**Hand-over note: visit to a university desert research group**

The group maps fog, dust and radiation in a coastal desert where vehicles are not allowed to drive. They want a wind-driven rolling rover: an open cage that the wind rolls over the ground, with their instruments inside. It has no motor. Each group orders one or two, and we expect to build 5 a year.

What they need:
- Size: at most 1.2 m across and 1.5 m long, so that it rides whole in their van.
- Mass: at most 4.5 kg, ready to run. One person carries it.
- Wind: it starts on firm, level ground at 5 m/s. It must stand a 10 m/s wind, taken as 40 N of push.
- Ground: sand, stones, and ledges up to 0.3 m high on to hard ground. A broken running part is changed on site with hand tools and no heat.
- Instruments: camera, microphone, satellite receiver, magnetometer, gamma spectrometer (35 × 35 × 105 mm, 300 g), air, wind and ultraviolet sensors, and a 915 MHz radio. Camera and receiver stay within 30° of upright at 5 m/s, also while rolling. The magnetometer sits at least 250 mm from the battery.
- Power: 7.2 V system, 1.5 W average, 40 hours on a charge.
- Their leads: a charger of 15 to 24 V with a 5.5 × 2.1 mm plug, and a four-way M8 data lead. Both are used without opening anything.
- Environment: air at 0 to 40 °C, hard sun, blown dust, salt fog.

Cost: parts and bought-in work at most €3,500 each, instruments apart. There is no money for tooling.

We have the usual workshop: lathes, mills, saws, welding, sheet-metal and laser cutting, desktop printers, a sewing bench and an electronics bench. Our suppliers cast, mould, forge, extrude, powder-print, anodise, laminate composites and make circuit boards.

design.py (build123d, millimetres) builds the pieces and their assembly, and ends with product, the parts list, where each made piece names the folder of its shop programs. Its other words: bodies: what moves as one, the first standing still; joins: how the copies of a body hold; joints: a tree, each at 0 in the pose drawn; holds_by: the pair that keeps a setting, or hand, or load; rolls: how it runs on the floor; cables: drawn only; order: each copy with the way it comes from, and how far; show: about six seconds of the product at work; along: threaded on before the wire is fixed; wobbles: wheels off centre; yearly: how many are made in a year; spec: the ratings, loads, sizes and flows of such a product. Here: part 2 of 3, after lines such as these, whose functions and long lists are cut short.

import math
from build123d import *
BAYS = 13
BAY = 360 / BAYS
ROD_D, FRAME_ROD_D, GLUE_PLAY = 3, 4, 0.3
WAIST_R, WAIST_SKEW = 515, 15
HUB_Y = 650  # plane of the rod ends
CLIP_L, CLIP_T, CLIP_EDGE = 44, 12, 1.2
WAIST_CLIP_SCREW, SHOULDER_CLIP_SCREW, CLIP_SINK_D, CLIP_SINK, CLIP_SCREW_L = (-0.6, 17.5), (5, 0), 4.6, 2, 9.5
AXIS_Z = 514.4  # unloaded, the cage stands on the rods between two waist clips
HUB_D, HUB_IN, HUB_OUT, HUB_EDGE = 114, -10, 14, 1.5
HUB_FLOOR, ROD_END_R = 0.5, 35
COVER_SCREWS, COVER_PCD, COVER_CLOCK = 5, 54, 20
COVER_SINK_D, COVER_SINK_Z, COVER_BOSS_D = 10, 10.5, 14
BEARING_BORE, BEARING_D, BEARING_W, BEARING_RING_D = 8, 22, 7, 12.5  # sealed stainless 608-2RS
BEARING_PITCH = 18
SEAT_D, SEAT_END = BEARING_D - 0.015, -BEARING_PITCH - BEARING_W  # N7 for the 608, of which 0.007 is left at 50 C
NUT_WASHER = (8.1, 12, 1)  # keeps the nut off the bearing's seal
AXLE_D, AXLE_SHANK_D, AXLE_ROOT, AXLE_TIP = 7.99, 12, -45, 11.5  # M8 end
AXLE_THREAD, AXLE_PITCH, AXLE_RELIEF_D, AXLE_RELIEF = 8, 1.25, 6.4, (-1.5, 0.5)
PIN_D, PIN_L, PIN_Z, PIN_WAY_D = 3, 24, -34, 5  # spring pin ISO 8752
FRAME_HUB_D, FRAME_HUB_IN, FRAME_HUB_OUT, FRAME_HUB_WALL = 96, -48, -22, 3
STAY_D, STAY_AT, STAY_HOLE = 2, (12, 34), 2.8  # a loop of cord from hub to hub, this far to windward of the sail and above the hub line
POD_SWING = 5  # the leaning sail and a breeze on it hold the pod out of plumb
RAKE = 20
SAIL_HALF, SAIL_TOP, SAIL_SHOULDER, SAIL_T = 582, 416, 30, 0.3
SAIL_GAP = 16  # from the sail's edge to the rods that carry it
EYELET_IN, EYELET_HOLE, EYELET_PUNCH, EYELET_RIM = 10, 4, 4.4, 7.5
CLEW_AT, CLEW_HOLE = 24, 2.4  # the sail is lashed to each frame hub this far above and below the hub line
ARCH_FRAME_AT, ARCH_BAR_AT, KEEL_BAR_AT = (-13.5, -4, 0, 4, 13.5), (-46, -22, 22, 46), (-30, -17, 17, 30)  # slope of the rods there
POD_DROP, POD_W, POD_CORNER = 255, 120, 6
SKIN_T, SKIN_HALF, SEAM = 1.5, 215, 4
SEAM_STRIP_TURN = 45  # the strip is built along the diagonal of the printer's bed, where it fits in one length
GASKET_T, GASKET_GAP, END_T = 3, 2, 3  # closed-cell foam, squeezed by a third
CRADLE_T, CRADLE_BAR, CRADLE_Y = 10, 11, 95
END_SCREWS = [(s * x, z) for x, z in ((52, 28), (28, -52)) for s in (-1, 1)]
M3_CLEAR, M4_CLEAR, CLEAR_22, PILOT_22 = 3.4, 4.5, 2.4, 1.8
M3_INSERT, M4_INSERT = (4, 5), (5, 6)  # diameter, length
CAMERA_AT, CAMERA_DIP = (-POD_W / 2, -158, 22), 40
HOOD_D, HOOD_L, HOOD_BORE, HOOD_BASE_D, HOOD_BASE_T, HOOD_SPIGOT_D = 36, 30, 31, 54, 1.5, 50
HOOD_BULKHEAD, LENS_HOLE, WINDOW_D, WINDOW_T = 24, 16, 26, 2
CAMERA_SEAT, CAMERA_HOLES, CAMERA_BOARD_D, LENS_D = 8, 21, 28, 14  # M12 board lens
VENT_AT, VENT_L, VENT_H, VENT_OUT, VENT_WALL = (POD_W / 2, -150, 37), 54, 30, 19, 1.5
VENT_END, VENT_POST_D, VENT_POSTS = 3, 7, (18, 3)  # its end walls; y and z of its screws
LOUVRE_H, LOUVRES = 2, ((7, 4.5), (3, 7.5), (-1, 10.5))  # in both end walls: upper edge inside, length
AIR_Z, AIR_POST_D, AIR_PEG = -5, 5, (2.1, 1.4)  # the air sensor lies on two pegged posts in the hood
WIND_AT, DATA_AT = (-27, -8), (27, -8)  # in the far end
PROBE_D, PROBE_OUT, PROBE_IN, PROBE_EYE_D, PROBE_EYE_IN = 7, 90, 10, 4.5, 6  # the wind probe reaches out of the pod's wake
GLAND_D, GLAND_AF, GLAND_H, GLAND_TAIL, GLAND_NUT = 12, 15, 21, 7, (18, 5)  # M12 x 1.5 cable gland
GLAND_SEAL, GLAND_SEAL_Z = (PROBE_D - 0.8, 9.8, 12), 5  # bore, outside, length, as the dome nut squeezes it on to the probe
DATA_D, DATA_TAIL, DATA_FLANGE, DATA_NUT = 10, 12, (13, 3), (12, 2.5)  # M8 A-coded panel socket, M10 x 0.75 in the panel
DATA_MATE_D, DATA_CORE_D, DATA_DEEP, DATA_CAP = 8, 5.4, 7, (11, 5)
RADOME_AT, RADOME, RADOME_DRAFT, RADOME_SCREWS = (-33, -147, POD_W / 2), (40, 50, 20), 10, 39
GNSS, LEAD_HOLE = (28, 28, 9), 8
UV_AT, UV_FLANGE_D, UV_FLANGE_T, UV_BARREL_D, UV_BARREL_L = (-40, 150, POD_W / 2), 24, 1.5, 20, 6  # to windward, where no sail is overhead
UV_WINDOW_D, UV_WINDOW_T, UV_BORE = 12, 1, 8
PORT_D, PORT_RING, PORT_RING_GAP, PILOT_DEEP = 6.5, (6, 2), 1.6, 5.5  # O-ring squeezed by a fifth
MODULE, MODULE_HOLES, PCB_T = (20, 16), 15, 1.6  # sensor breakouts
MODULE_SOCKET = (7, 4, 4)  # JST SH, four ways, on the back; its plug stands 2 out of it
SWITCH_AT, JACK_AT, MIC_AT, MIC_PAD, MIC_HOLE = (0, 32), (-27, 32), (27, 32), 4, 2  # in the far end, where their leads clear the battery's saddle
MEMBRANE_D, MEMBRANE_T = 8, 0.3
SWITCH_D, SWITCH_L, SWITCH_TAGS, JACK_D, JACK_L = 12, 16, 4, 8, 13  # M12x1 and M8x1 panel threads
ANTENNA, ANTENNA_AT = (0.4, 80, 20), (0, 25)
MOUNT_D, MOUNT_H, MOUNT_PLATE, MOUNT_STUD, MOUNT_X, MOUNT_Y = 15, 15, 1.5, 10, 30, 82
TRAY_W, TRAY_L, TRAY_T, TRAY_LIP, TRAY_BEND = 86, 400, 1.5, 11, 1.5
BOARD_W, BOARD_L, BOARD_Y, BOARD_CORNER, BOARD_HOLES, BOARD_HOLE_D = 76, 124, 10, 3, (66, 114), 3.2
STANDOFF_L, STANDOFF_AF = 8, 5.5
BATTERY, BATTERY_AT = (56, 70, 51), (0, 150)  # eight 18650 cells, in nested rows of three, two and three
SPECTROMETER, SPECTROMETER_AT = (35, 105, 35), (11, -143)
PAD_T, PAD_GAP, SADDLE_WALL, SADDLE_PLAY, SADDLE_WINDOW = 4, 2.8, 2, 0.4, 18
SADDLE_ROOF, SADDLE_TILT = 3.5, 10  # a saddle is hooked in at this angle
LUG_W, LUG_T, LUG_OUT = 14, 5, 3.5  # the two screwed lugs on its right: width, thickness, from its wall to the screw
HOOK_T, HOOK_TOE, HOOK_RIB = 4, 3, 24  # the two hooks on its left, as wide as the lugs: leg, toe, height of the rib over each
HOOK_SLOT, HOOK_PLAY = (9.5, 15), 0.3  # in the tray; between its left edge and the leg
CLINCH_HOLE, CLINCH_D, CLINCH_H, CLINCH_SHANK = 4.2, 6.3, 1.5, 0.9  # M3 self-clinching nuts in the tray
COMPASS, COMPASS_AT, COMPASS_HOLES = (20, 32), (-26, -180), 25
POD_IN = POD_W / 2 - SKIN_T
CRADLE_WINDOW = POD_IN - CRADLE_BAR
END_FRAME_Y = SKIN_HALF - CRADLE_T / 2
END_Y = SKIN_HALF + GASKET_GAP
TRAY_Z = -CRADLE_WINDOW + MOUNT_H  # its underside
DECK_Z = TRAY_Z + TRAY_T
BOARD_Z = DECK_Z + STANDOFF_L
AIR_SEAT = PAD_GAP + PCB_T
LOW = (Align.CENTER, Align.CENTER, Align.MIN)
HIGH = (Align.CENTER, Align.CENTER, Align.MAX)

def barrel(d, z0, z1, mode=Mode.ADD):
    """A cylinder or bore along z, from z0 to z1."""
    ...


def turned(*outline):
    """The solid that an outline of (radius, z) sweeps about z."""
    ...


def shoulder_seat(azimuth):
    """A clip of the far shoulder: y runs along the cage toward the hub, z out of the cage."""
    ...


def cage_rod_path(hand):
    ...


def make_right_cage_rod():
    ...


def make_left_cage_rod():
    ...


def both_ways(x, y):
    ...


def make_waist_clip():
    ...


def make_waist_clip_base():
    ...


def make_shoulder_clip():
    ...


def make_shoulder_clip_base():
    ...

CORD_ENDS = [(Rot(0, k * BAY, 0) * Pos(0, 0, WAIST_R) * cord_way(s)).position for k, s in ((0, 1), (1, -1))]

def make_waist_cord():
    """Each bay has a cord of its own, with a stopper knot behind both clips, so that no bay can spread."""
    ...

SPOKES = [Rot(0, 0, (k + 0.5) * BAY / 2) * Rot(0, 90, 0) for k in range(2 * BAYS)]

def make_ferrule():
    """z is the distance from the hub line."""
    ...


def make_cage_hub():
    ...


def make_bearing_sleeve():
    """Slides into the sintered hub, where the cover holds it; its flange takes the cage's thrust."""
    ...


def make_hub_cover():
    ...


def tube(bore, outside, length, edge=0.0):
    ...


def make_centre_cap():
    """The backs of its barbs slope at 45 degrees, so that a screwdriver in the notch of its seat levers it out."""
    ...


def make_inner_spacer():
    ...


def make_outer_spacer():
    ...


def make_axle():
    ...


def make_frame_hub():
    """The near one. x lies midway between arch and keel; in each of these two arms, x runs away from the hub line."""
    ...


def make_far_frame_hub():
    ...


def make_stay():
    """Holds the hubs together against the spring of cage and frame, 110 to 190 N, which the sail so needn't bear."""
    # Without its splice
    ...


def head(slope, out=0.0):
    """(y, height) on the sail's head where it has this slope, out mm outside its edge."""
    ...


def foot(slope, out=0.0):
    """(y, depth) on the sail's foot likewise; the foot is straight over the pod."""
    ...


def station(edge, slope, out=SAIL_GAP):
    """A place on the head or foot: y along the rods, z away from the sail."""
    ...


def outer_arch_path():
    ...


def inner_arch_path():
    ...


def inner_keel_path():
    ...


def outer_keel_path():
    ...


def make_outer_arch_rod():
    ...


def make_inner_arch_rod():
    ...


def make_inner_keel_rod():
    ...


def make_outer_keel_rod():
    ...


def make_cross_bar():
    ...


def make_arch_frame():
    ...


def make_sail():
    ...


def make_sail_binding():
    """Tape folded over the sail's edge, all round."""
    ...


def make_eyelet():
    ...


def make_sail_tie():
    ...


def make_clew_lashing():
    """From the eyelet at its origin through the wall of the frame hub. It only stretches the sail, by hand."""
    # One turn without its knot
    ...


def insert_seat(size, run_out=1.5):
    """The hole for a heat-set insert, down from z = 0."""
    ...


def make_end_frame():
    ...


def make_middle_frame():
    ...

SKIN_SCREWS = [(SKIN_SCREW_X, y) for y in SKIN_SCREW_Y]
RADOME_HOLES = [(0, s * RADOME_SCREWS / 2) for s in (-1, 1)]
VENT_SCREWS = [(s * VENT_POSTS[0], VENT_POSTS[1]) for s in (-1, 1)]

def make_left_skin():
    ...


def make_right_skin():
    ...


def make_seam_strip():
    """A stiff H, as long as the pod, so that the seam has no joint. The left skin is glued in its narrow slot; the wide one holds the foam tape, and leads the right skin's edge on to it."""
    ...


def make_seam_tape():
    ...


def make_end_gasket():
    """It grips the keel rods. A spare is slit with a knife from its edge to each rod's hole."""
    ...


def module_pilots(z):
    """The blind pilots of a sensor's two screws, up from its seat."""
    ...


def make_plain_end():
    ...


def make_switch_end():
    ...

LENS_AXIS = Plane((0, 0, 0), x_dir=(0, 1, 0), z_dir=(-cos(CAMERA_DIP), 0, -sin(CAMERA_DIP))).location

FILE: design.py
def make_camera_hood():
    with BuildPart() as hood:
        with Locations(LENS_AXIS):
            barrel(HOOD_D, -HOOD_L, HOOD_L)
        chamfer(hood.faces().filter_by(GeomType.PLANE).sort_by(Axis.X)[0].edges(), 1)
        split(bisect_by=Plane.YZ, keep=Keep.BOTTOM)
        with Locations(Rot(0, 90, 0)):
            barrel(HOOD_BASE_D, -HOOD_BASE_T, 0)
            barrel(HOOD_SPIGOT_D, 0, SKIN_T + 1)
        with Locations(LENS_AXIS):
            barrel(HOOD_BORE, -HOOD_L, HOOD_BULKHEAD, Mode.SUBTRACT)
            barrel(LENS_HOLE, 0, HOOD_L, Mode.SUBTRACT)
            barrel(WINDOW_D + 0.3, HOOD_L - WINDOW_T - 1, HOOD_L, Mode.SUBTRACT)
            with GridLocations(CAMERA_HOLES, 0, 2, 1):
                barrel(5.5, CAMERA_SEAT, HOOD_BULKHEAD)
                barrel(PILOT_22, CAMERA_SEAT, CAMERA_SEAT + 7, Mode.SUBTRACT)
    return hood.part


def make_vent_hood():
    """Shades the air sensor, and is closed toward the sky. Air enters underneath, and leaves by louvres that fall outward. x runs out of the wall."""
    top, w, inner, outer = VENT_H / 2, VENT_WALL, VENT_L / 2 - VENT_END, VENT_L / 2
    with BuildPart() as hood:
        with BuildSketch(Plane.XZ) as outline:
            Polygon((0, -top), (VENT_OUT - 5, -top), (VENT_OUT, -top + 8), (w + 1.5, top), (0, top), align=None)
        extrude(amount=VENT_L / 2, both=True)
        with BuildSketch(Plane.XZ):
            Polygon((0, -top), (VENT_OUT - 5 - w - 0.4, -top), (VENT_OUT - w - 0.5, -top + 8), (w, top - w), (0, top - w), align=None)
        extrude(amount=inner, both=True, mode=Mode.SUBTRACT)
        for z, length in LOUVRES:
            with BuildSketch(Plane.YZ.offset(w)):
                Polygon((inner, z - LOUVRE_H), (outer, z - LOUVRE_H - VENT_END), (outer, z - VENT_END), (inner, z), align=None)
                mirror(about=Plane.YZ)
            extrude(amount=length, dir=(1, 0, 0), mode=Mode.SUBTRACT)
        with Locations(*[Plane.YZ.location * Pos(*p) for p in VENT_SCREWS]):
            barrel(VENT_POST_D, 0, VENT_OUT)
            with Locations(Rot(180, 0, 0)):
                insert_seat(M3_INSERT)
        with Locations(Plane.YZ.location * Pos(0, AIR_Z)), GridLocations(MODULE_HOLES, 0, 2, 1):
            peg, tip = AIR_PEG[0] / 2, AIR_SEAT - AIR_PEG[1]
            barrel(AIR_POST_D, AIR_SEAT, VENT_OUT)
            add(turned((0, tip), (peg - 0.3, tip), (peg, tip + 0.3), (peg, AIR_SEAT), (0, AIR_SEAT)))
        extrude(outline.sketch, amount=VENT_L / 2, both=True, mode=Mode.INTERSECT)
    return hood.part


def make_radome():
    w, l, h = RADOME
    with BuildPart() as dome:
        with BuildSketch():
            RectangleRounded(w, l, 7)
        extrude(amount=h, taper=RADOME_DRAFT)
        fillet(dome.edges().group_by(Axis.Z)[-1], 2)
        with BuildSketch():
            RectangleRounded(GNSS[0] + 0.8, GNSS[1] + 0.8, 1)
        extrude(amount=PAD_GAP + GNSS[2], mode=Mode.SUBTRACT)
        barrel(GNSS[0] - 4, 0, h - 2, Mode.SUBTRACT)  # air over the patch antenna
        with Locations(*[Pos(*hole) * Rot(180, 0, 0) for hole in RADOME_HOLES]):
            insert_seat(M3_INSERT)
    return dome.part


def make_uv_port():
    with BuildPart() as port:
        barrel(UV_FLANGE_D, 0, UV_FLANGE_T)
        chamfer(port.edges().group_by(Axis.Z)[-1], 0.5)
        barrel(UV_BARREL_D, -UV_BARREL_L, 0)
        with Locations(Rot(0, 0, 90)):
            module_pilots(-UV_BARREL_L)
        barrel(UV_BORE, -UV_BARREL_L, UV_FLANGE_T, Mode.SUBTRACT)
        barrel(UV_WINDOW_D + 0.5, UV_FLANGE_T - UV_WINDOW_T, UV_FLANGE_T, Mode.SUBTRACT)
    return port.part


def pad(size, hole=0):
    with BuildPart() as part:
        with BuildSketch():
            RectangleRounded(*size[:2], 2)
            if hole:
                Circle(hole / 2, mode=Mode.SUBTRACT)
        extrude(amount=PAD_T)
    return part.part


def make_gnss_pad():
    return pad(GNSS, LEAD_HOLE)


def make_air_gasket():
    """Closed-cell foam between the air sensor's back and the skin. It holds the sensor on its pegs, and seals round its socket, which so opens into the pod."""
    with BuildPart() as gasket:
        with BuildSketch():
            RectangleRounded(*MODULE, 2)
            RectangleRounded(MODULE_SOCKET[0] + 1, MODULE_SOCKET[1] + 1, 0.5, mode=Mode.SUBTRACT)
        extrude(amount=PAD_T)
    return gasket.part


def make_battery_pad():
    return pad(BATTERY)


def make_spectrometer_pad():
    return pad(SPECTROMETER)


def saddle_side(size, x):
    """The places of a saddle's two lugs or hooks, x outside its right (+) or left (-) wall."""
    return [(math.copysign(size[0] / 2 + SADDLE_PLAY + SADDLE_WALL, x) + x, s * size[1] / 3) for s in (-1, 1)]


def saddle_screws(size):
    return saddle_side(size, LUG_OUT)


def saddle_hooks(size):
    """The outer faces of the hooks' legs, about which the saddle swings."""
    return saddle_side(size, SADDLE_WALL - HOOK_T)


def saddle(size):
    """A cap that holds an instrument between two foam pads; its leads leave by the end windows. Its left side hooks under the tray,
    and both its screws lie under the right skin, where a straight key reaches them from above."""
    w, l, h = size[0] + 2 * SADDLE_PLAY, size[1] + 2 * SADDLE_PLAY, size[2] + 2 * PAD_GAP
    leg, heel = saddle_hooks(size)[0][0], -TRAY_T - HOOK_TOE
    with BuildPart() as part:
        with BuildSketch(Plane.XY.offset(SADDLE_PLAY)):  # only lugs and hooks bear on the tray
            RectangleRounded(w + 2 * SADDLE_WALL, l + 2 * SADDLE_WALL, SADDLE_WALL)
        extrude(amount=h + SADDLE_ROOF - SADDLE_PLAY)
        with BuildSketch():
            with Locations(*saddle_screws(size)):
                RectangleRounded(2 * (LUG_OUT + SADDLE_WALL), LUG_W, SADDLE_WALL / 2)
                Circle(M3_CLEAR / 2, mode=Mode.SUBTRACT)
        extrude(amount=LUG_T)
        for _, y in saddle_hooks(size):
            with BuildSketch(Plane.XZ.offset(-y)):
                Polygon((leg + HOOK_T, heel), (leg + HOOK_T, HOOK_RIB), (leg + HOOK_T - SADDLE_WALL, HOOK_RIB), (leg, LUG_T), (leg, -TRAY_T), (leg - HOOK_TOE + 0.5, -TRAY_T),
                        (leg - HOOK_TOE, -TRAY_T - 0.5), (leg - HOOK_TOE, heel + 1), (leg - HOOK_TOE + 1, heel), align=None)
            extrude(amount=LUG_W / 2, both=True)
        Box(w, l, h, align=LOW, mode=Mode.SUBTRACT)
        Box(SADDLE_WINDOW, 2 * l, h - 6, align=LOW, mode=Mode.SUBTRACT)
        Box(2 * w, l / 3, h - 6, align=LOW, mode=Mode.SUBTRACT)
    return part.part


def make_battery_saddle():
    return saddle(BATTERY)


def make_spectrometer_saddle():
    return saddle(SPECTROMETER)


MOUNTS = [(sx * MOUNT_X, sy * MOUNT_Y) for sy in (-1, 1) for sx in (-1, 1)]
BOARD_POSTS = [(sx * BOARD_HOLES[0] / 2, sy * BOARD_HOLES[1] / 2) for sy in (-1, 1) for sx in (-1, 1)]
POSTS = [(x, BOARD_Y + y) for x, y in BOARD_POSTS] + [(COMPASS_AT[0], COMPASS_AT[1] + s * COMPASS_HOLES / 2) for s in (-1, 1)]
SADDLE_SCREWS, SADDLE_HOOKS = ([(at[0] + x, at[1] + y) for size, at in ((BATTERY, BATTERY_AT), (SPECTROMETER, SPECTROMETER_AT)) for x, y in places(size)]
                               for places in (saddle_screws, saddle_hooks))
TRAY_HOLES = [(*p, M4_CLEAR) for p in MOUNTS] + [(*p, M3_CLEAR) for p in POSTS] + [(*p, CLINCH_HOLE) for p in SADDLE_SCREWS]


def hook_slots():
    """In the tray's deck. Each lets a hook's toe through, and its left edge then lies over the toe."""
    with BuildSketch() as slots:
        with Locations(*[(x - HOOK_PLAY, y) for x, y in SADDLE_HOOKS]):
            RectangleRounded(*HOOK_SLOT, TRAY_T / 2, align=(Align.MIN, Align.CENTER))
    return slots.sketch


def make_tray():
    """A channel with its lips down; z = 0 is the underside of its deck."""
    with BuildPart() as tray:
        with BuildSketch(Plane.XZ):
            with Locations((0, TRAY_T - TRAY_LIP)):
                RectangleRounded(TRAY_W, 2 * TRAY_LIP, TRAY_BEND + TRAY_T)
                RectangleRounded(TRAY_W - 2 * TRAY_T, 2 * (TRAY_LIP - TRAY_T), TRAY_BEND, mode=Mode.SUBTRACT)
                Rectangle(2 * TRAY_W, 2 * TRAY_LIP, align=(Align.CENTER, Align.MAX), mode=Mode.SUBTRACT)
        extrude(amount=TRAY_L / 2, both=True)
        for x, y, d in TRAY_HOLES:
            with Locations((x, y, 0)):
                barrel(d, 0, TRAY_T, Mode.SUBTRACT)
        extrude(hook_slots(), amount=TRAY_T, mode=Mode.SUBTRACT)
    return tray.part


def make_carrier_board():
    with BuildPart() as board:
        with BuildSketch():
            RectangleRounded(BOARD_W, BOARD_L, BOARD_CORNER)
            with Locations(*BOARD_POSTS):
                Circle(BOARD_HOLE_D / 2, mode=Mode.SUBTRACT)
        extrude(amount=PCB_T)
    return board.part


# ---------------------------------------------------------------- bought parts
def block(size, edge):
    with BuildPart() as part:
        Box(*size, align=LOW)
        fillet(part.edges().filter_by(Axis.Y), edge)
    return part.part


def make_battery():
    return block(BATTERY, 9)


def make_spectrometer():
    return block(SPECTROMETER, 2)


def make_gnss_receiver():
    with BuildPart() as part:
        Box(*GNSS[:2], GNSS[2] - 4, align=LOW)  # receiver under its shield
        Box(25, 25, GNSS[2], align=LOW)  # ceramic patch
    return part.part


def sensor_module():
    """Its sensor looks along -z, and its socket is on the back."""
    with BuildPart() as part:
        with BuildSketch():
            RectangleRounded(*MODULE, 1.5)
            with GridLocations(MODULE_HOLES, 0, 2, 1):
                Circle(1.2, mode=Mode.SUBTRACT)
        extrude(amount=PCB_T)
        Box(4, 4, 2, align=HIGH)
        with Locations((0, 0, PCB_T)):
            Box(*MODULE_SOCKET, align=LOW)
    return part.part


def make_wind_sensor():
    """The wind blows along x, through the eye in which the heated bead stands."""
    eye = PROBE_OUT - PROBE_EYE_IN
    with BuildPart() as probe:
        barrel(PROBE_D, -PROBE_IN, PROBE_OUT)
        chamfer(probe.edges().filter_by(GeomType.CIRCLE), 0.5)
        with Locations(Pos(0, 0, eye) * Rot(0, 90, 0)):
            Cylinder(PROBE_EYE_D / 2, PROBE_D, mode=Mode.SUBTRACT)
        barrel(1, eye - PROBE_EYE_D, eye)
    return probe.part


def make_probe_gland():
    """Body and dome nut as one, with room for the sealing ring."""
    with BuildPart() as gland:
        barrel(GLAND_AF - 0.6, 0, GLAND_H)
        fillet(gland.edges().group_by(Axis.Z)[-1], 2.5)
        for z, height in ((1, 4), (6, 7.5)):
            with Locations((0, 0, z)):
                add(hexagon(GLAND_AF, height, PROBE_D))
        barrel(GLAND_D, -GLAND_TAIL, 0)
        barrel(PROBE_D + 0.8, -GLAND_TAIL, GLAND_H, Mode.SUBTRACT)
        barrel(GLAND_SEAL[1], GLAND_SEAL_Z, GLAND_SEAL_Z + GLAND_SEAL[2], Mode.SUBTRACT)
    return gland.part


def make_data_socket():
    """Shell, insert and solder ends as one."""
    (flange, face), core, mate, cups = DATA_FLANGE, DATA_CORE_D / 2, DATA_MATE_D / 2, -DATA_TAIL - 3
    return turned((0, cups), (core, cups), (core, -DATA_TAIL), (DATA_D / 2, -DATA_TAIL), (DATA_D / 2, 0), (flange / 2, 0), (flange / 2, face - 0.4), (flange / 2 - 0.4, face),
                  (mate, face), (mate, face - DATA_DEEP), (core, face - DATA_DEEP), (core, face - 0.5), (0, face - 0.5))


def make_data_cap():
    with BuildPart() as cap:
        barrel(DATA_CAP[0], 0, DATA_CAP[1])
        chamfer(cap.edges().group_by(Axis.Z)[-1], 0.5)
        barrel(DATA_MATE_D, -DATA_CAP[1], 0)
        barrel(DATA_CORE_D + 0.4, -DATA_CAP[1], 0, Mode.SUBTRACT)
    return cap.part


def make_port_ring():
    with BuildPart() as ring:
        Torus(sum(PORT_RING) / 2, PORT_RING[1] / 2)
    return ring.part


def make_compass():
    with BuildPart() as part:
        with BuildSketch():
            RectangleRounded(*COMPASS, 2)
            with GridLocations(0, COMPASS_HOLES, 1, 2):
                Circle(BOARD_HOLE_D / 2, mode=Mode.SUBTRACT)
        extrude(amount=PCB_T)
        with Locations((-5, 0, 0)):
            Box(6, 14, PCB_T + 4, align=LOW)  # sense coils
        with Locations((5, 0, 0)):
            Box(4, 7, PCB_T + 4, align=LOW)  # socket
    return part.part


def make_camera():
    with BuildPart() as part:
        barrel(CAMERA_BOARD_D, -PCB_T, 0)
        barrel(LENS_D, 0, HOOD_BULKHEAD - CAMERA_SEAT + 2)
        chamfer(part.edges().group_by(Axis.Z)[-1], 1)
        Box(9, 4, PCB_T + 4, align=HIGH)
        with GridLocations(CAMERA_HOLES, 0, 2, 1):
            barrel(2.4, -PCB_T, 0, Mode.SUBTRACT)
    return part.part


def disc(d, t):
    return turned((0, 0), (d / 2, 0), (d / 2, t), (0, t))


def make_antenna():
    with BuildPart() as part:
        Box(*ANTENNA, align=(Align.MIN, Align.CENTER, Align.CENTER))
    return part.part


def screw(d, length, head_d, head_h, key):
    with BuildPart() as part:
        barrel(head_d, 0, head_h)
        fillet(part.edges().group_by(Axis.Z)[-1], 0.8 * head_h)
        barrel(d, -length, 0)
        with BuildSketch(Plane.XY.offset(head_h)):
            RegularPolygon(key / 2, 6, major_radius=False)
        extrude(amount=-0.7 * head_h, mode=Mode.SUBTRACT)
    return part.part


def button_screw(d, length):  # ISO 7380
    return screw(d, length, 1.9 * d, 0.55 * d, (d + 1) / 2)


def insert(size):
    with BuildPart() as part:
        barrel(size[0], -size[1], 0)
        barrel(size[0] - 1, -size[1], 0, Mode.SUBTRACT)
    return part.part


def hexagon(af, height, bore, collar=0.0):
    with BuildPart() as part:
        with BuildSketch():
            RegularPolygon(af / 2, 6, major_radius=False)
        extrude(amount=height)
        if collar:
            barrel(af - 1, height, height + collar)
        barrel(bore, 0, height + collar, Mode.SUBTRACT)
    return part.part


def make_clinch_nut():
    bore, shank, body = 3 / 2, CLINCH_HOLE / 2, CLINCH_D / 2
    return turned((bore, -CLINCH_SHANK), (shank, -CLINCH_SHANK), (shank, 0), (body, 0), (body, CLINCH_H), (bore, CLINCH_H))


def make_spring_pin():
    with BuildPart() as pin:
        barrel(PIN_D, -PIN_L / 2, PIN_L / 2)
        chamfer(pin.edges().filter_by(GeomType.CIRCLE), 0.3)
        barrel(PIN_D - 1.2, -PIN_L / 2, PIN_L / 2, Mode.SUBTRACT)
        with Locations((0, -PIN_D / 2, 0)):
            Box(0.36, PIN_D, PIN_L, mode=Mode.SUBTRACT)
    return pin.part


def make_mount_plate():
    r = MOUNT_D / 2 - 0.3
    return turned((0, -MOUNT_STUD), (1.5, -MOUNT_STUD), (2, 0.5 - MOUNT_STUD), (2, 0), (r, 0), (r, MOUNT_PLATE), (0, MOUNT_PLATE))


def make_standoff():
    with BuildPart() as standoff:
        Cylinder(0.59 * STANDOFF_AF, STANDOFF_L, align=LOW)
        chamfer(standoff.edges().filter_by(GeomType.CIRCLE), 0.08 * STANDOFF_AF)
        with BuildSketch():
            RegularPolygon(STANDOFF_AF / 2, 6, major_radius=False, rotation=30)
        extrude(amount=STANDOFF_L, mode=Mode.INTERSECT)
        barrel(3, 0, STANDOFF_L, Mode.SUBTRACT)
    return standoff.part


def make_main_switch():
    with BuildPart() as part:
        barrel(SWITCH_D + 2, 0, 1.5)
        chamfer(part.edges().group_by(Axis.Z)[-1], 0.8)
        barrel(SWITCH_D, -SWITCH_L, 0)
        barrel(9, 0.5, 1.5, Mode.SUBTRACT)
        with GridLocations(4, 0, 2, 1), Locations((0, 0, -SWITCH_L)):
            Box(0.5, 2, SWITCH_TAGS, align=HIGH)
    return part.part


def make_charge_socket():
    return turned((0, -JACK_L), (3.25, -JACK_L), (3.25, -8), (JACK_D / 2, -8), (JACK_D / 2, 0), (5, 0), (5, 2), (2.8, 2), (2.8, -7), (0, -7))


def make_dust_plug():
    return turned((0, -5), (2.4, -5), (2.9, -4), (2.9, 0), (6, 0), (6, 1.5), (0, 1.5))


# ---------------------------------------------------------------- places
HUB_LINE = Pos(0, 0, AXIS_Z)
FRAME = HUB_LINE * Rot(0, POD_SWING, 0)
ARCH, KEEL = FRAME * Rot(0, RAKE, 0), FRAME * Rot(0, 180, 0)
POD = FRAME * Pos(0, 0, -POD_DROP)
FLIP, ABOUT = Rot(180, 0, 0), Rot(0, 0, 180)
ENDS = (-1, 1)  # near, far
PIVOTS = [Plane((0, s * HUB_Y, 0), x_dir=(0, 0, 1), z_dir=(0, s, 0)).location for s in ENDS]
CAGE_PIVOTS = [HUB_LINE * p for p in PIVOTS]
FRAME_PIVOTS = [FRAME * Rot(0, 90 + RAKE / 2, 0) * p for p in PIVOTS]
COVER_PLACES = [p * Rot(0, 0, COVER_CLOCK + k * 360 / COVER_SCREWS) * Pos(COVER_PCD / 2, 0, 0) for p in CAGE_PIVOTS for k in range(COVER_SCREWS)]
FERRULE_PLACES = [p * spoke for p in CAGE_PIVOTS for spoke in SPOKES]
BEARING_PLACES = [Pos(0, 0, SEAT_END + k * BEARING_PITCH) for k in (0, 1)]
BAY_PLACES = [HUB_LINE * Rot(0, k * BAY, 0) for k in range(BAYS)]
WAIST_PLACES = [p * Pos(0, 0, WAIST_R) for p in BAY_PLACES]
CORD_PLACES = [p * Plane((CORD_ENDS[0] + CORD_ENDS[1]) / 2, z_dir=CORD_ENDS[1] - CORD_ENDS[0]).location for p in BAY_PLACES]
SHOULDER_PLACES = [HUB_LINE * Rot(0, (k + 0.5) * BAY, 0) * turn * shoulder_seat(0) for turn in (ABOUT, Location()) for k in range(BAYS)]
CLIP_SCREW_PLACES = [p * Pos(x, y, CLIP_T / 2 - CLIP_SINK) for places, screw_at in ((WAIST_PLACES, WAIST_CLIP_SCREW), (SHOULDER_PLACES, SHOULDER_CLIP_SCREW))
                     for p in places for x, y in both_ways(*screw_at)]
ARCH_FRAME_PLACES = [ARCH * station(head, a) for a in ARCH_FRAME_AT]
BAR_PLACES = [ARCH * station(head, a) for a in ARCH_BAR_AT] + [KEEL * station(foot, a) for a in KEEL_BAR_AT]
TIE_PLACES = ARCH_FRAME_PLACES + BAR_PLACES
CLEW_PLACES = [plane * turn * Pos(0, SAIL_HALF - EYELET_IN, CLEW_AT) for turn in (ABOUT, Location()) for plane in (ARCH, KEEL)]
EYELET_PLACES = [p * Pos(0, 0, -SAIL_GAP - EYELET_IN) for p in TIE_PLACES] + CLEW_PLACES
END_PLACES = [POD * Plane((0, s * END_Y, 0), x_dir=(-s, 0, 0), z_dir=(0, s, 0)).location for s in ENDS]
END_SCREW_PLACES = [p * Pos(*at) for p in END_PLACES for at in END_SCREWS]
SKIN_SCREW_PLACES = [POD * Pos(side * x, y, 0) * turn * Pos(0, 0, POD_IN) for side in (-1, 1) for x, y in SKIN_SCREWS for turn in (Location(), FLIP)]
MOUNT_PLACES = [POD * Pos(x, y, -CRADLE_WINDOW) for x, y in MOUNTS]
LENS = POD * Pos(CAMERA_AT) * LENS_AXIS
VENT_WALL_PLACE = POD * Pos(VENT_AT) * Plane.YZ.location
AIR_PLACE = VENT_WALL_PLACE * Pos(0, AIR_Z, AIR_SEAT) * FLIP
VENT_SCREW_PLACES = [VENT_WALL_PLACE * Pos(*p) * FLIP for p in VENT_SCREWS]
WIND_PLACE, DATA_PLACE = (END_PLACES[1] * Pos(*p, END_T) for p in (WIND_AT, DATA_AT))
SEAM_PLACES = [POD * Pos(0, 0, s * (POD_IN + SKIN_T / 2)) for s in (1, -1)]
UV_PLACE = POD * Pos(UV_AT) * Pos(0, 0, -UV_BARREL_L) * Rot(0, 0, 90) * FLIP
MIC_PLACE = END_PLACES[1] * Pos(*MIC_AT, -MIC_PAD) * FLIP
MODULE_SCREW_PLACES = [p * Pos(s * MODULE_HOLES / 2, 0, PCB_T) for p in (UV_PLACE, MIC_PLACE) for s in (-1, 1)]
MODULE_SCREW_PLACES += [LENS * Pos(s * CAMERA_HOLES / 2, 0, CAMERA_SEAT - PCB_T) * FLIP for s in (-1, 1)]
BATTERY_PLACE, SPECTROMETER_PLACE = POD * Pos(*BATTERY_AT, DECK_Z), POD * Pos(*SPECTROMETER_AT, DECK_Z)
RADOME_PLACE = POD * Pos(RADOME_AT)
RADOME_SCREW_PLACES = [RADOME_PLACE * Pos(*p) * FLIP for p in RADOME_HOLES]


def copies(piece, places):
    return [place * piece for place in places]


def pads(piece, place, size):
    return copies(piece, [place, place * Pos(0, 0, size[2] + 2 * PAD_GAP - PAD_T)])


if __name__ == "__main__":
    assembly = Compound(children=[
        *copies(make_right_cage_rod(), BAY_PLACES),  # Right cage rod
        *copies(make_left_cage_rod(), BAY_PLACES),  # Left cage rod
        *copies(make_waist_clip(), WAIST_PLACES),  # Waist clip
        *copies(make_waist_clip_base(), WAIST_PLACES),  # Waist clip base
        *copies(make_shoulder_clip(), SHOULDER_PLACES),  # Shoulder clip
        *copies(make_shoulder_clip_base(), SHOULDER_PLACES),  # Shoulder clip base
        *copies(screw(2.2, CLIP_SCREW_L, 4.2, 1.8, 1.5), CLIP_SCREW_PLACES),  # Clip screw
        *copies(make_waist_cord(), CORD_PLACES),  # Waist cord
        *copies(make_cage_hub(), CAGE_PIVOTS),  # Cage hub
        *copies(make_bearing_sleeve(), CAGE_PIVOTS),  # Bearing sleeve
        *copies(make_hub_cover(), CAGE_PIVOTS),  # Hub cover
        *copies(make_ferrule(), FERRULE_PLACES),  # Ferrule
        *copies(button_screw(4, 16), [p * Pos(0, 0, COVER_SINK_Z) for p in COVER_PLACES]),  # Cover screw
        *copies(insert(M4_INSERT), [p * Pos(0, 0, HUB_FLOOR) for p in COVER_PLACES] + MOUNT_PLACES),  # Insert M4
        *copies(make_centre_cap(), [p * Pos(0, 0, HUB_OUT) for p in CAGE_PIVOTS] + [p * Pos(0, 0, FRAME_HUB_IN) * FLIP for p in FRAME_PIVOTS]),  # Centre cap
        *copies(tube(BEARING_RING_D + 0.2, BEARING_D, BEARING_W), [p * b for p in CAGE_PIVOTS for b in BEARING_PLACES]),  # Bearing outer ring
        *copies(tube(BEARING_BORE, BEARING_RING_D, BEARING_W), [p * b for p in FRAME_PIVOTS for b in BEARING_PLACES]),  # Bearing inner ring
        *copies(make_outer_spacer(), [p * Pos(0, 0, SEAT_END + BEARING_W) for p in CAGE_PIVOTS]),  # Outer spacer
        *copies(make_inner_spacer(), [p * Pos(0, 0, SEAT_END + BEARING_W) for p in FRAME_PIVOTS]),  # Inner spacer
        *copies(make_axle(), FRAME_PIVOTS),  # Axle
        *copies(tube(*NUT_WASHER), FRAME_PIVOTS),  # Nut washer
        *copies(hexagon(13, 6.8, AXLE_THREAD, 2.4), [p * Pos(0, 0, NUT_WASHER[2]) for p in FRAME_PIVOTS]),  # Axle nut
        *copies(make_spring_pin(), [p * Pos(0, 0, PIN_Z) * Rot(0, 90, 0) for p in FRAME_PIVOTS]),  # Spring pin
        FRAME_PIVOTS[0] * make_frame_hub(),  # Frame hub-1

        FRAME_PIVOTS[1] * make_far_frame_hub(),  # Far frame hub-1
        ARCH * Pos(-STAY_AT[0], 0, STAY_AT[1]) * make_stay(),  # Stay-1
        *copies(make_outer_arch_rod(), [ARCH, ARCH * ABOUT]),  # Outer arch rod
        *copies(make_inner_arch_rod(), [ARCH, ARCH * ABOUT]),  # Inner arch rod
        *copies(make_inner_keel_rod(), [KEEL, KEEL * ABOUT]),  # Inner keel rod
        *copies(make_outer_keel_rod(), [KEEL, KEEL * ABOUT]),  # Outer keel rod
        *copies(make_arch_frame(), ARCH_FRAME_PLACES),  # Arch frame
        *copies(make_cross_bar(), BAR_PLACES),  # Cross bar
        FRAME * make_sail(),  # Sail-1
        FRAME * make_sail_binding(),  # Sail binding-1
        *copies(make_eyelet(), [p * Rot(0, 90, 0) for p in EYELET_PLACES]),  # Eyelet
        *copies(make_sail_tie(), TIE_PLACES),  # Sail tie
        *copies(make_clew_lashing(), CLEW_PLACES),  # Clew lashing
        *copies(make_end_frame(), [POD * turn * Pos(0, END_FRAME_Y, 0) for turn in (ABOUT, Location())]),  # End frame
        *copies(make_middle_frame(), [POD * turn * Pos(0, CRADLE_Y, 0) for turn in (ABOUT, Location())]),  # Middle frame
        POD * make_left_skin(),  # Left skin-1
        POD * make_right_skin(),  # Right skin-1
        *copies(make_seam_strip(), [p * Rot(0, 0, -SEAM_STRIP_TURN) for p in SEAM_PLACES]),  # Seam strip
        *copies(make_seam_tape(), SEAM_PLACES),  # Seam tape
        *copies(make_end_gasket(), [p * Pos(0, 0, -GASKET_GAP) for p in END_PLACES]),  # End gasket
        END_PLACES[0] * make_plain_end(),  # Plain end-1
        END_PLACES[1] * make_switch_end(),  # Switch end-1
        *copies(insert(M3_INSERT), SKIN_SCREW_PLACES + [p * Pos(0, 0, -GASKET_GAP) for p in END_SCREW_PLACES] + RADOME_SCREW_PLACES + VENT_SCREW_PLACES),  # Insert M3
        *copies(button_screw(3, 6), [p * Pos(0, 0, SKIN_T) for p in SKIN_SCREW_PLACES + RADOME_SCREW_PLACES + VENT_SCREW_PLACES]),  # Skin screw
        *copies(button_screw(3, 10), [p * Pos(0, 0, END_T) for p in END_SCREW_PLACES]),  # End screw
        POD * Pos(CAMERA_AT) * make_camera_hood(),  # Camera hood-1
        LENS * Pos(0, 0, CAMERA_SEAT) * make_camera(),  # Camera-1
        LENS * Pos(0, 0, HOOD_L - WINDOW_T - 1) * disc(WINDOW_D, WINDOW_T),  # Camera window-1
        POD * Pos(VENT_AT) * make_vent_hood(),  # Vent hood-1
        AIR_PLACE * sensor_module(),  # Air sensor-1
        VENT_WALL_PLACE * Pos(0, AIR_Z, 0) * make_air_gasket(),  # Air gasket-1
        WIND_PLACE * make_wind_sensor(),  # Wind sensor-1
        WIND_PLACE * make_probe_gland(),  # Probe gland-1
        WIND_PLACE * Pos(0, 0, GLAND_SEAL_Z) * tube(*GLAND_SEAL),  # Gland seal-1
        WIND_PLACE * Pos(0, 0, -END_T - GLAND_NUT[1]) * hexagon(*GLAND_NUT, GLAND_D),  # Gland nut-1
        DATA_PLACE * make_data_socket(),  # Data socket-1
        DATA_PLACE * Pos(0, 0, -END_T - DATA_NUT[1]) * hexagon(*DATA_NUT, DATA_D),  # Data nut-1
        DATA_PLACE * Pos(0, 0, DATA_FLANGE[1]) * make_data_cap(),  # Data cap-1
        POD * Pos(UV_AT) * make_uv_port(),  # UV port-1
        POD * Pos(UV_AT) * Pos(0, 0, UV_FLANGE_T - UV_WINDOW_T) * disc(UV_WINDOW_D, UV_WINDOW_T),  # UV window-1
        UV_PLACE * sensor_module(),  # UV sensor-1
        MIC_PLACE * sensor_module(),  # Microphone-1
        END_PLACES[1] * Pos(*MIC_AT, END_T) * disc(MEMBRANE_D, MEMBRANE_T),  # Membrane-1
        MIC_PLACE * Pos(0, 0, -PORT_RING_GAP / 2) * make_port_ring(),  # Port ring-1
        *copies(screw(2.2, 6.5, 4.2, 1.8, 1.5), MODULE_SCREW_PLACES),  # Module screw
        RADOME_PLACE * make_radome(),  # Radome-1
        RADOME_PLACE * make_gnss_pad(),  # GNSS pad-1
        RADOME_PLACE * Pos(0, 0, PAD_GAP) * make_gnss_receiver(),  # GNSS receiver-1
        POD * Pos(-POD_IN, *ANTENNA_AT) * make_antenna(),  # Antenna-1
        END_PLACES[1] * Pos(*SWITCH_AT, END_T) * make_main_switch(),  # Main switch-1
        END_PLACES[1] * Pos(*SWITCH_AT, END_T + 0.5) * disc(8.6, 1.5),  # Switch button-1
        END_PLACES[1] * Pos(*SWITCH_AT, -2) * hexagon(14, 2, SWITCH_D),  # Switch nut-1
        END_PLACES[1] * Pos(*JACK_AT, END_T) * make_charge_socket(),  # Charge socket-1
        END_PLACES[1] * Pos(*JACK_AT, -4) * hexagon(13, 4, JACK_D),  # Socket nut-1
        END_PLACES[1] * Pos(*JACK_AT, END_T + 2) * make_dust_plug(),  # Dust plug-1
        *copies(make_mount_plate(), MOUNT_PLACES),  # Mount foot
        *copies(disc(MOUNT_D, MOUNT_H - 2 * MOUNT_PLATE), [p * Pos(0, 0, MOUNT_PLATE) for p in MOUNT_PLACES]),  # Mount rubber
        *copies(make_mount_plate(), [p * Pos(0, 0, MOUNT_H) * FLIP for p in MOUNT_PLACES]),  # Mount head
        POD * Pos(0, 0, TRAY_Z) * make_tray(),  # Tray-1
        *copies(hexagon(7, 3.2, 4, 1.8), [POD * Pos(*p, DECK_Z) for p in MOUNTS]),  # Mount nut
        *copies(make_standoff(), [POD * Pos(*p, DECK_Z) for p in POSTS]),  # Standoff
        *copies(button_screw(3, 5), [POD * Pos(*p, TRAY_Z) * FLIP for p in POSTS] + [POD * Pos(*p, BOARD_Z + PCB_T) for p in POSTS]),  # Board screw
        POD * Pos(0, BOARD_Y, BOARD_Z) * make_carrier_board(),  # Carrier board-1
        POD * Pos(*COMPASS_AT, BOARD_Z) * make_compass(),  # Magnetometer-1
        BATTERY_PLACE * Pos(0, 0, PAD_GAP) * make_battery(),  # Battery-1
        *pads(make_battery_pad(), BATTERY_PLACE, BATTERY),  # Battery pad
        BATTERY_PLACE * make_battery_saddle(),  # Battery saddle-1
        SPECTROMETER_PLACE * Pos(0, 0, PAD_GAP) * make_spectrometer(),  # Spectrometer-1
        *pads(make_spectrometer_pad(), SPECTROMETER_PLACE, SPECTROMETER),  # Spectrometer pad
        SPECTROMETER_PLACE * make_spectrometer_saddle(),  # Spectrometer saddle-1
        *copies(make_clinch_nut(), [POD * Pos(*p, TRAY_Z) * FLIP for p in SADDLE_SCREWS]),  # Saddle nut
        *copies(button_screw(3, 10), [POD * Pos(*p, DECK_Z + LUG_T) for p in SADDLE_SCREWS]),  # Saddle screw
    ])


# ---------------------------------------------------------------- product
def named(name, first, last=None):
    return [f"{name}-{k}" for k in range(first, (last or first) + 1)]


def at(place, *point):
    return [round(v, 3) for v in (place * Pos(*point)).position]


def way(place, *direction):
    return [round(v, 5) for v in (place * Pos(*direction)).position - place.position]


def put(names, place, direction, travel):
    return {"put": [names] if isinstance(names, str) else names, "from": way(place, *direction), "travel": travel}


def made(folder, material, finish, **more):
    return {"folder": folder, "material": material, "finish": finish, **more}


def bought(name, material, finish, grams, **more):
    return {"bought": name, "material": material, "finish": finish, "grams": grams, **more}


def carbon_rod(path, lay, d=FRAME_ROD_D):
    return bought(f"pultruded carbon fibre rod {d} mm, cut to {path.length:.0f} mm and sprung in as {lay}", "carbon fibre", "#1c1a1a plastic",
                  round(path.length * math.pi * d ** 2 / 4 * CARBON, 1), flexible=True)


def thread(male, d, pitch, z0, z1):
    return {"male": male, "d": d, "pitch": pitch, "from": [0, 0, z0], "to": [0, 0, z1]}


CARBON = 0.00155  # grams a cubic millimetre
WHITE, GREY, ORANGE, BLACK = "#eceae6 plastic", "#cfcdcb plastic", "#e8490c plastic", "#141416 plastic"  # sintered nylon is dyed afterwards
MOUNT = "rubber buffer mount 15 x 15 M4, two studs 10 mm"
GLAND = "IP68 nylon gland M12 x 1.5 for 3.5 to 7 mm, with seal and locknut"
DATA = "IP67 panel socket M8, A-coded, 4 ways, with nut"
SWITCH = "sealed latching push switch 12 mm, IP67, on-off, 24 V 2 A"
UP, DOWN, LEFT, RIGHT = (0, 0, 1), (0, 0, -1), (-1, 0, 0), (1, 0, 0)

# The rods are sold straight, in standard-modulus fibre (135 GPa, 1500 MPa in bending). All machine screws have a locking patch, and the skin screws an O-ring under the head
PIECES = {
    "Right cage rod": carbon_rod(cage_rod_path(1), "a right-hand arch", ROD_D),
    "Left cage rod": carbon_rod(cage_rod_path(-1), "a left-hand arch", ROD_D),
    "Outer arch rod": carbon_rod(outer_arch_path(), "the outer sail bow"),
    "Inner arch rod": carbon_rod(inner_arch_path(), "the inner sail bow"),
    "Inner keel rod": carbon_rod(inner_keel_path(), "the inner keel bow"),
    "Outer keel rod": carbon_rod(outer_keel_path(), "the outer keel bow"),
    "Waist clip": made("waist_clip", "PA12", WHITE),
    "Waist clip base": made("waist_clip_base", "PA12", WHITE),
    "Shoulder clip": made("shoulder_clip", "PA12", WHITE),
    "Shoulder clip base": made("shoulder_clip_base", "PA12", WHITE),
    "Clip screw": {"bought": "TAPPING 2.2x9.5", "finish": "stainless steel"},
    "Waist cord": bought("braided Dyneema cord 1.5 mm, 1.8 kN, cut to 350 mm", "polyethylene cord", "#2a2624 plastic", 0.5, flexible=True),
    "Cage hub": made("cage_hub", "PA12", GREY),
    "Bearing sleeve": made("bearing_sleeve", "aluminium 6061-T6", "aluminium"),
    "Hub cover": made("hub_cover", "PA12", GREY),
    "Ferrule": made("ferrule", "PA12", GREY),
    "Cover screw": {"bought": "ISO7380 M4x16", "finish": "stainless steel"},
    "Insert M4": {"bought": "INSERT M4x6"},
    "Centre cap": made("centre_cap", "PA12", ORANGE),
    "Bearing outer ring": {"bought": "BEARING 608", "finish": "stainless steel"},
    "Bearing inner ring": {"bought": "BEARING 608", "finish": "stainless steel"},
    "Outer spacer": made("outer_spacer", "aluminium 6061-T6", "aluminium"),
    "Inner spacer": made("inner_spacer", "aluminium 6061-T6", "aluminium"),
    "Axle": made("axle", "stainless steel 303", "stainless steel", threads=[thread(True, AXLE_THREAD, AXLE_PITCH, AXLE_TIP, AXLE_RELIEF[1])]),
    "Nut washer": bought("shim washer 8 x 12 x 1", "stainless steel", "stainless steel", 0.5),
    "Axle nut": {"bought": "ISO7040 M8", "finish": "stainless steel"},
    "Spring pin": bought("slotted spring pin ISO 8752 3 x 24, heavy duty, 6.32 kN", "stainless spring steel 301", "stainless steel", 0.8, flexible=True),
    "Frame hub": made("frame_hub", "PA12", GREY),
    "Far frame hub": made("far_frame_hub", "PA12", GREY),
    "Stay": bought("braided Dyneema cord 2 mm, pre-stretched, 3.5 kN, cut to 2.7 m", "polyethylene cord", ORANGE, 6, flexible=True),
    "Arch frame": made("arch_frame", "PA12", WHITE),
    "Cross bar": made("cross_bar", "PA12", WHITE),
    "Sail": made("sail", "fabric", "#ee4a08 fabric"),  # coated ripstop polyester
    "Sail binding": bought("polyester binding tape 40 mm, folded", "fabric", "#c93806 fabric", 22),
    "Eyelet": bought("eyelet with washer 4 mm, rim 7.5, nickel-plated brass", "brass", "nickel", 0.2),
    "Sail tie": bought("cable tie 2.5 x 120, UV-stabilised nylon, 80 N", "pa66", WHITE, 0.3, flexible=True),
    "Clew lashing": bought("braided Dyneema cord 1.5 mm, 1.8 kN, cut to 300 mm", "polyethylene cord", WHITE, 0.5, flexible=True),
    "End frame": made("end_frame", "PA12", WHITE),
    "Middle frame": made("middle_frame", "PA12", WHITE),
    "Left skin": made("left_skin", "ASA", WHITE),
    "Right skin": made("right_skin", "ASA", WHITE),
    "Seam strip": made("seam_strip", "PA12", WHITE),
    "Seam tape": bought("self-adhesive EPDM sponge sealing tape 3 x 3, cut to 430 mm", "foam", "dark grey foam", 0.6),
    "End gasket": made("end_gasket", "foam", "white foam"),
    "Plain end": made("plain_end", "ASA", WHITE),
    "Switch end": made("switch_end", "ASA", WHITE),
    "Insert M3": {"bought": "INSERT M3x5"},
    "Skin screw": {"bought": "ISO7380 M3x6", "finish": "stainless steel"},
    "End screw": {"bought": "ISO7380 M3x10", "finish": "blackened stainless steel"},
    "Camera hood": made("camera_hood", "PA12", BLACK),
    "Camera": bought("SPI camera module 5 MP with M12 lens, 3.3 V 0.5 W", "FR4", BLACK, 14),
    "Camera window": bought("glass window 26 x 2", "glass", "clear", 2.7),
    "Vent hood": made("vent_hood", "PA12", GREY),
    "Air sensor": bought("BME280 temperature, pressure and humidity sensor module, lacquered, I2C, 3.3 V", "FR4", "blue plastic", 2),
    "Air gasket": made("air_gasket", "foam", "dark grey foam"),
    "Wind sensor": bought("thermal air-speed probe 7 x 100, 0 to 20 m/s, I2C, 3.3 V, with lead", "PC", WHITE, 6),
    "Probe gland": bought(GLAND, "pa6", "light grey plastic", 3.3, threads=[thread(True, GLAND_D, 1.5, 0, -GLAND_TAIL)]),
    "Gland seal": bought(GLAND, "rubber", "black rubber", 0.6, flexible=True),
    "Gland nut": bought(GLAND, "pa6", "light grey plastic", 1, threads=[thread(False, GLAND_D, 1.5, 0, GLAND_NUT[1])]),
    "Data socket": bought(DATA, "brass, nickel plated", "nickel", 6.3,
                          threads=[thread(True, DATA_D, 0.75, 0, -DATA_TAIL), thread(False, DATA_MATE_D, 1, DATA_FLANGE[1], DATA_FLANGE[1] - DATA_DEEP)]),
    "Data nut": bought(DATA, "brass, nickel plated", "nickel", 1, threads=[thread(False, DATA_D, 0.75, 0, DATA_NUT[1])]),
    "Data cap": bought("sealing screw cap for an M8 sensor socket, IP67", "pa66", BLACK, 0.6, threads=[thread(True, DATA_MATE_D, 1, 0, -DATA_CAP[1])]),
    "UV port": made("uv_port", "PA12", WHITE),
    "UV window": bought("ground quartz glass diffuser 12 x 1", "glass", "clear", 0.3),
    "UV sensor": bought("LTR390 ultraviolet sensor module, I2C, 3.3 V", "FR4", "blue plastic", 2),
    "Microphone": bought("MEMS microphone module with amplifier, 3.3 V", "FR4", "blue plastic", 2),
    "Membrane": bought("self-adhesive acoustic dust mesh 8 mm, water-repellent polyester", "PET", WHITE, 0.05),
    "Port ring": {"bought": "ORING 6x2"},
    "Module screw": {"bought": "TAPPING 2.2x6.5", "finish": "stainless steel"},
    "Radome": made("radome", "PA12", WHITE),
    "GNSS pad": made("gnss_pad", "foam", "dark grey foam"),
    "GNSS receiver": bought("GNSS receiver module with patch antenna, UART, 3.3 V 0.15 W", "ceramic", "#b9a58a plastic", 16),
    "Antenna": bought("self-adhesive flexible antenna 915 MHz with U.FL lead", "polyimide", BLACK, 2),
    "Main switch": bought(SWITCH, "stainless steel", "stainless steel", 7, threads=[thread(True, SWITCH_D, 1, 0, 4 - SWITCH_L)]),
    "Switch button": bought(SWITCH, "stainless steel", "stainless steel", 1),
    "Switch nut": bought("panel nut M12x1, 14 across flats, 2 thick", "brass", "nickel", 1, threads=[thread(False, SWITCH_D, 1, 0, 2)]),
    "Charge socket": {"bought": "JACK 5.5x2.1"},
    "Socket nut": {"bought": "ISO4035 M8x1", "finish": "stainless steel"},
    "Dust plug": bought("silicone dust plug for a 5.5 mm power socket", "silicone", "white rubber", 0.3),
    "Mount foot": bought(MOUNT, "zinc steel", "zinc steel", 2.9, threads=[thread(True, 4, 0.7, 0, -MOUNT_STUD)]),
    "Mount rubber": bought(MOUNT, "rubber, 55 shore a", "black rubber", 2.4, flexible=True),
    "Mount head": bought(MOUNT, "zinc steel", "zinc steel", 2.9, threads=[thread(True, 4, 0.7, 0, -MOUNT_STUD)]),
    "Tray": made("tray", "aluminium 5052-H32", "aluminium"),
    "Mount nut": {"bought": "ISO10511 M4", "finish": "stainless steel"},
    "Standoff": bought("hexagon standoff M3 x 8, female-female, 5.5 across flats, brass", "brass", "brass", 1.4,
                       threads=[thread(False, 3, 0.5, z, STANDOFF_L / 2) for z in (0, STANDOFF_L)]),
    "Board screw": {"bought": "ISO7380 M3x5", "finish": "stainless steel"},
    "Carrier board": made("carrier_board", "FR4", "green"),
    "Magnetometer": bought("RM3100 three-axis magnetometer module, I2C, 3.3 V", "FR4", "green plastic", 5),
    "Battery": bought("lithium-ion battery pack 2S4P 18650, 7.2 V 13.3 Ah 96 Wh, with protection board and thermistor", "lithium-ion cells", "blue plastic", 390),
    "Battery pad": made("battery_pad", "foam", "dark grey foam"),
    "Battery saddle": made("battery_saddle", "PA12", WHITE),
    "Spectrometer": bought("CsI gamma-ray spectrometer module 35 x 35 x 105, 3.3 V UART, 5 V 0.25 W", "aluminium", "aluminium", 300),
    "Spectrometer pad": made("spectrometer_pad", "foam", "dark grey foam"),
    "Spectrometer saddle": made("spectrometer_saddle", "PA12", WHITE),
    "Saddle nut": {"bought": "CLINCH M3", "finish": "stainless steel"},
    "Saddle screw": {"bought": "ISO7380 M3x10", "finish": "stainless steel"},
}

RIGHT_RODS, LEFT_RODS = named("Right cage rod", 1, BAYS), named("Left cage rod", 1, BAYS)
WAIST_CLIPS, SHOULDER_CLIPS = named("Waist clip", 1, BAYS), named("Shoulder clip", 1, 2 * BAYS)
WAIST_BASES, SHOULDER_BASES = named("Waist clip base", 1, BAYS), named("Shoulder clip base", 1, 2 * BAYS)
CORDS, CLIP_SCREWS = named("Waist cord", 1, BAYS), named("Clip screw", 1, len(CLIP_SCREW_PLACES))
FRAME_HUBS = ["Frame hub-1", "Far frame hub-1"]
ARCH_RODS = named("Outer arch rod", 1, 2) + named("Inner arch rod", 1, 2)
KEEL_RODS = named("Inner keel rod", 1, 2) + named("Outer keel rod", 1, 2)
FERRULES = named("Ferrule", 1, 4 * BAYS)
SPREADERS = named("Arch frame", 1, 5) + named("Cross bar", 1, 8)
CAGE = [*RIGHT_RODS, *LEFT_RODS, *WAIST_CLIPS, *SHOULDER_CLIPS, *WAIST_BASES, *SHOULDER_BASES, *CLIP_SCREWS, *FERRULES, *CORDS,
        *named("Cover screw", 1, 10), *named("Insert M4", 1, 10), *named("Bearing outer ring", 1, 4),
        *[copy for name in ("Cage hub", "Bearing sleeve", "Hub cover", "Centre cap", "Outer spacer") for copy in named(name, 1, 2)]]
HANDS = ((-1, LEFT_RODS), (1, RIGHT_RODS))


def clips_on(hand, k):
    """The three half clips that rod k of this hand carries, from the near end to the far."""
    waist, shoulder = (WAIST_CLIPS, SHOULDER_CLIPS) if hand > 0 else (WAIST_BASES, SHOULDER_BASES)
    return [shoulder[(k - (hand > 0)) % BAYS], waist[k], shoulder[BAYS + (k - (hand < 0)) % BAYS]]


def ferrules_on(hand, k):
    """The ferrules on the near and far end of rod k of this hand."""
    return [FERRULES[2 * BAYS * e + round(2 * s * k + 1.5 * hand - 0.5) % (2 * BAYS)] for e, s in enumerate(ENDS)]


def frame_inserts(k):
    """The inserts for the skin in the k-th cradle frame from the near end: left roof, left floor, right roof, right floor."""
    return [f"Insert M3-{8 * side + 2 * k + level + 1}" for side in (0, 1) for level in (0, 1)]


FRAMES_IN_A_ROW = ["End frame-1", "Middle frame-1", "Middle frame-2", "End frame-2"]
JOINS = [
    # Glue is toughened epoxy. No glue joins two cage rods: one is changed, with its half clips and ferrules, by undoing the hub covers, six clip screws and any cords that it bears.
    *[[piece, rod, "glue"] for hand, rods in HANDS for k, rod in enumerate(rods) for piece in clips_on(hand, k) + ferrules_on(hand, k)],
    *[[cord, WAIST_BASES[(k + step) % BAYS], "tie"] for k, cord in enumerate(CORDS) for step in (0, 1)],  # each pulls with 36 N
    # The inserts are melted in, and their knurls are 0.4 larger than drawn; the spring pins are drawn as squeezed
    *[[f"Insert M4-{k + 1}", f"Cage hub-{k // COVER_SCREWS + 1}", "press"] for k in range(10)],
    *[[f"Insert M4-{k + 11}", f"Middle frame-{k // 2 + 1}", "press"] for k in range(4)],
    *[[insert_copy, frame, "press"] for k, frame in enumerate(FRAMES_IN_A_ROW) for insert_copy in frame_inserts(k)],
    *[[f"Insert M3-{k + 17}", f"End frame-{k // 4 + 1}", "press"] for k in range(8)],
    *[[f"Insert M3-{k}", "Radome-1", "press"] for k in (25, 26)],
    *[[f"Insert M3-{k}", "Vent hood-1", "press"] for k in (27, 28)],
    *[[nut, "Tray-1", "press"] for nut in named("Saddle nut", 1, 4)],
    *[[f"Bearing outer ring-{k + 1}", f"Bearing sleeve-{k // 2 + 1}", "press"] for k in range(4)],
    *[join for e, hub in enumerate(FRAME_HUBS, 1) for join in (
        [f"Centre cap-{e}", f"Hub cover-{e}", "snap"], [f"Centre cap-{e + 2}", hub, "snap"],
        [f"Axle-{e}", hub, "glue"], [f"Spring pin-{e}", f"Axle-{e}", "press"], [f"Spring pin-{e}", hub, "press"], ["Stay-1", hub, "tie"])],
    *[[rod, hub, "glue"] for rod in ARCH_RODS + KEEL_RODS for hub in FRAME_HUBS],
    *[[frame, rod, "glue"] for frame in SPREADERS[:5] for rod in ARCH_RODS],
    *[[bar, rod, "glue"] for bars, rods in ((SPREADERS[5:9], ARCH_RODS[:2]), (SPREADERS[9:], KEEL_RODS[:2])) for bar in bars for rod in rods],
    *[["Middle frame-2", rod, "glue"] for rod in KEEL_RODS],  # the other three frames slide on the rods, as the skin grows by 1.1 mm in the heat
    *[[strip, "Left skin-1", "glue"] for strip in named("Seam strip", 1, 2)],
    *[[f"Seam tape-{k}", f"Seam strip-{k}", "glue"] for k in (1, 2)],
    ["Sail binding-1", "Sail-1", "sew"],
    *[join for k, spreader in enumerate(SPREADERS, 1) for join in ([f"Eyelet-{k}", "Sail binding-1", "crimp"], [f"Sail tie-{k}", f"Eyelet-{k}", "tie"], [f"Sail tie-{k}", spreader, "tie"])],
    *[join for k in range(4) for join in ([f"Eyelet-{k + 14}", "Sail binding-1", "crimp"], [f"Clew lashing-{k + 1}", f"Eyelet-{k + 14}", "tie"],
                                          [f"Clew lashing-{k + 1}", FRAME_HUBS[k // 2], "tie"])],
    ["Membrane-1", "Switch end-1", "glue"], ["Dust plug-1", "Charge socket-1", "press"],
    ["Camera hood-1", "Left skin-1", "glue"], ["Camera window-1", "Camera hood-1", "glue"], ["Antenna-1", "Left skin-1", "glue"],
    ["UV port-1", "Left skin-1", "glue"], ["UV window-1", "UV port-1", "glue"],
    ["Gland seal-1", "Wind sensor-1", "clamp"],
    # These are cut from self-adhesive foam
    ["Air gasket-1", "Air sensor-1", "glue"],
    *[join for name in ("Battery", "Spectrometer") for join in ([f"{name} pad-1", "Tray-1", "glue"], [f"{name} pad-2", f"{name} saddle-1", "glue"])],
]


def cage_hub_steps(e):
    p = CAGE_PIVOTS[e - 1]
    bearing = lambda k: put([f"Bearing outer ring-{k}", f"Bearing inner ring-{k}"], p, UP, 50)
    return {"group": f"cage hub {e}", "steps": [
        {"put": [f"Cage hub-{e}"]}, put(named("Insert M4", 5 * e - 4, 5 * e), p, UP, 25), put(f"Bearing sleeve-{e}", p, UP, 45),
        bearing(2 * e - 1), put(f"Outer spacer-{e}", p, UP, 40), put(f"Inner spacer-{e}", p, UP, 40), bearing(2 * e)]}


def frame_hub_steps(e):
    p = FRAME_PIVOTS[e - 1]
    return {"group": f"frame hub {e}", "steps": [
        {"put": [FRAME_HUBS[e - 1]]}, put(f"Axle-{e}", p, UP, 30), put(f"Spring pin-{e}", p, RIGHT, 65), put(f"Centre cap-{e + 2}", p, DOWN, 15)]}


def cradle_steps(k):
    frame, inserts, e = FRAMES_IN_A_ROW[k], frame_inserts(k), k // 2
    steps = [{"put": [frame]}, put(inserts[0::2], POD, UP, 10), put(inserts[1::2], POD, DOWN, 10)]
    if k in (0, 3):
        steps.append(put(named("Insert M3", 17 + 4 * e, 20 + 4 * e), END_PLACES[e], UP, 10))
    else:
        steps.append(put(named("Insert M4", 11 + 2 * e, 12 + 2 * e), POD, UP, 115))
        steps += [put([f"Mount {part}-{2 * e + m}" for part in ("foot", "rubber", "head")], POD, UP, 120) for m in (1, 2)]
    return {"group": f"cradle {k + 1}", "steps": steps}


def saddle_steps(name, size, place, first):
    """The instrument is laid in its saddle, and held there through the windows. The two are hooked in at a tilt, swung down on the lower pad and screwed;
    they come out in the same way, with only the right skin off."""
    swing = {"at": at(place, *saddle_hooks(size)[0], 0), "axis": way(POD, 0, -1, 0), "angle": SADDLE_TILT}
    return [put(f"{name} pad-1", POD, UP, 10),
            {"group": name.lower(), "steps": [{"put": [f"{name} saddle-1"]}, put(f"{name} pad-2", POD, DOWN, 70), put(f"{name}-1", POD, DOWN, 65)]},
            {"put": [f"@{name.lower()}"], "turn": swing, "path": [way(POD, HOOK_TOE + HOOK_PLAY, 0, 0), way(POD, 0, 0, 15)]},
            put(named("Saddle screw", first, first + 1), POD, UP, 55)]


def skin_screws(side, frames):
    return [put([f"Skin screw-{8 * side + 2 * k + level + 1}" for k in frames], POD, direction, 35) for level, direction in enumerate((UP, DOWN))]


def threaded(*names):
    return {"put": list(names), "in_place": "threaded"}


def cage_rod_steps(hand, k, rod):
    """On the bench, the straight rod is threaded through its half clips and ferrules, which are glued at its marks. It is laid on its bay by the waist,
    and bent down toward each end: this seats the shoulder halves that ride on it, and then slides its ferrules into the hubs' rims."""
    near, waist, far = clips_on(hand, k)
    shoulders = SHOULDER_CLIPS if hand > 0 else SHOULDER_BASES
    return [{"group": rod.lower(), "steps": [{"put": [waist]}, threaded(rod)]}, put(f"@{rod.lower()}", BAY_PLACES[k], UP, 40),
            *[put(clip, SHOULDER_PLACES[shoulders.index(clip)], UP, 15) for clip in (near, far)],
            *[put(ferrule, FERRULE_PLACES[FERRULES.index(ferrule)], UP, 25) for ferrule in ferrules_on(hand, k)]]


# What the two ends of the pod carry. Until their screws are driven they stand back, so that the right skin passes their gaskets.
END_COPIES = [["Plain end-1", "End gasket-1"],
              ["Switch end-1", "End gasket-2", "Main switch-1", "Switch button-1", "Switch nut-1", "Charge socket-1", "Socket nut-1", "Dust plug-1", "Port ring-1", "Microphone-1",
               *named("Module screw", 3, 4), "Membrane-1", "Wind sensor-1", "Probe gland-1", "Gland seal-1", "Gland nut-1", "Data socket-1", "Data nut-1", "Data cap-1"]]
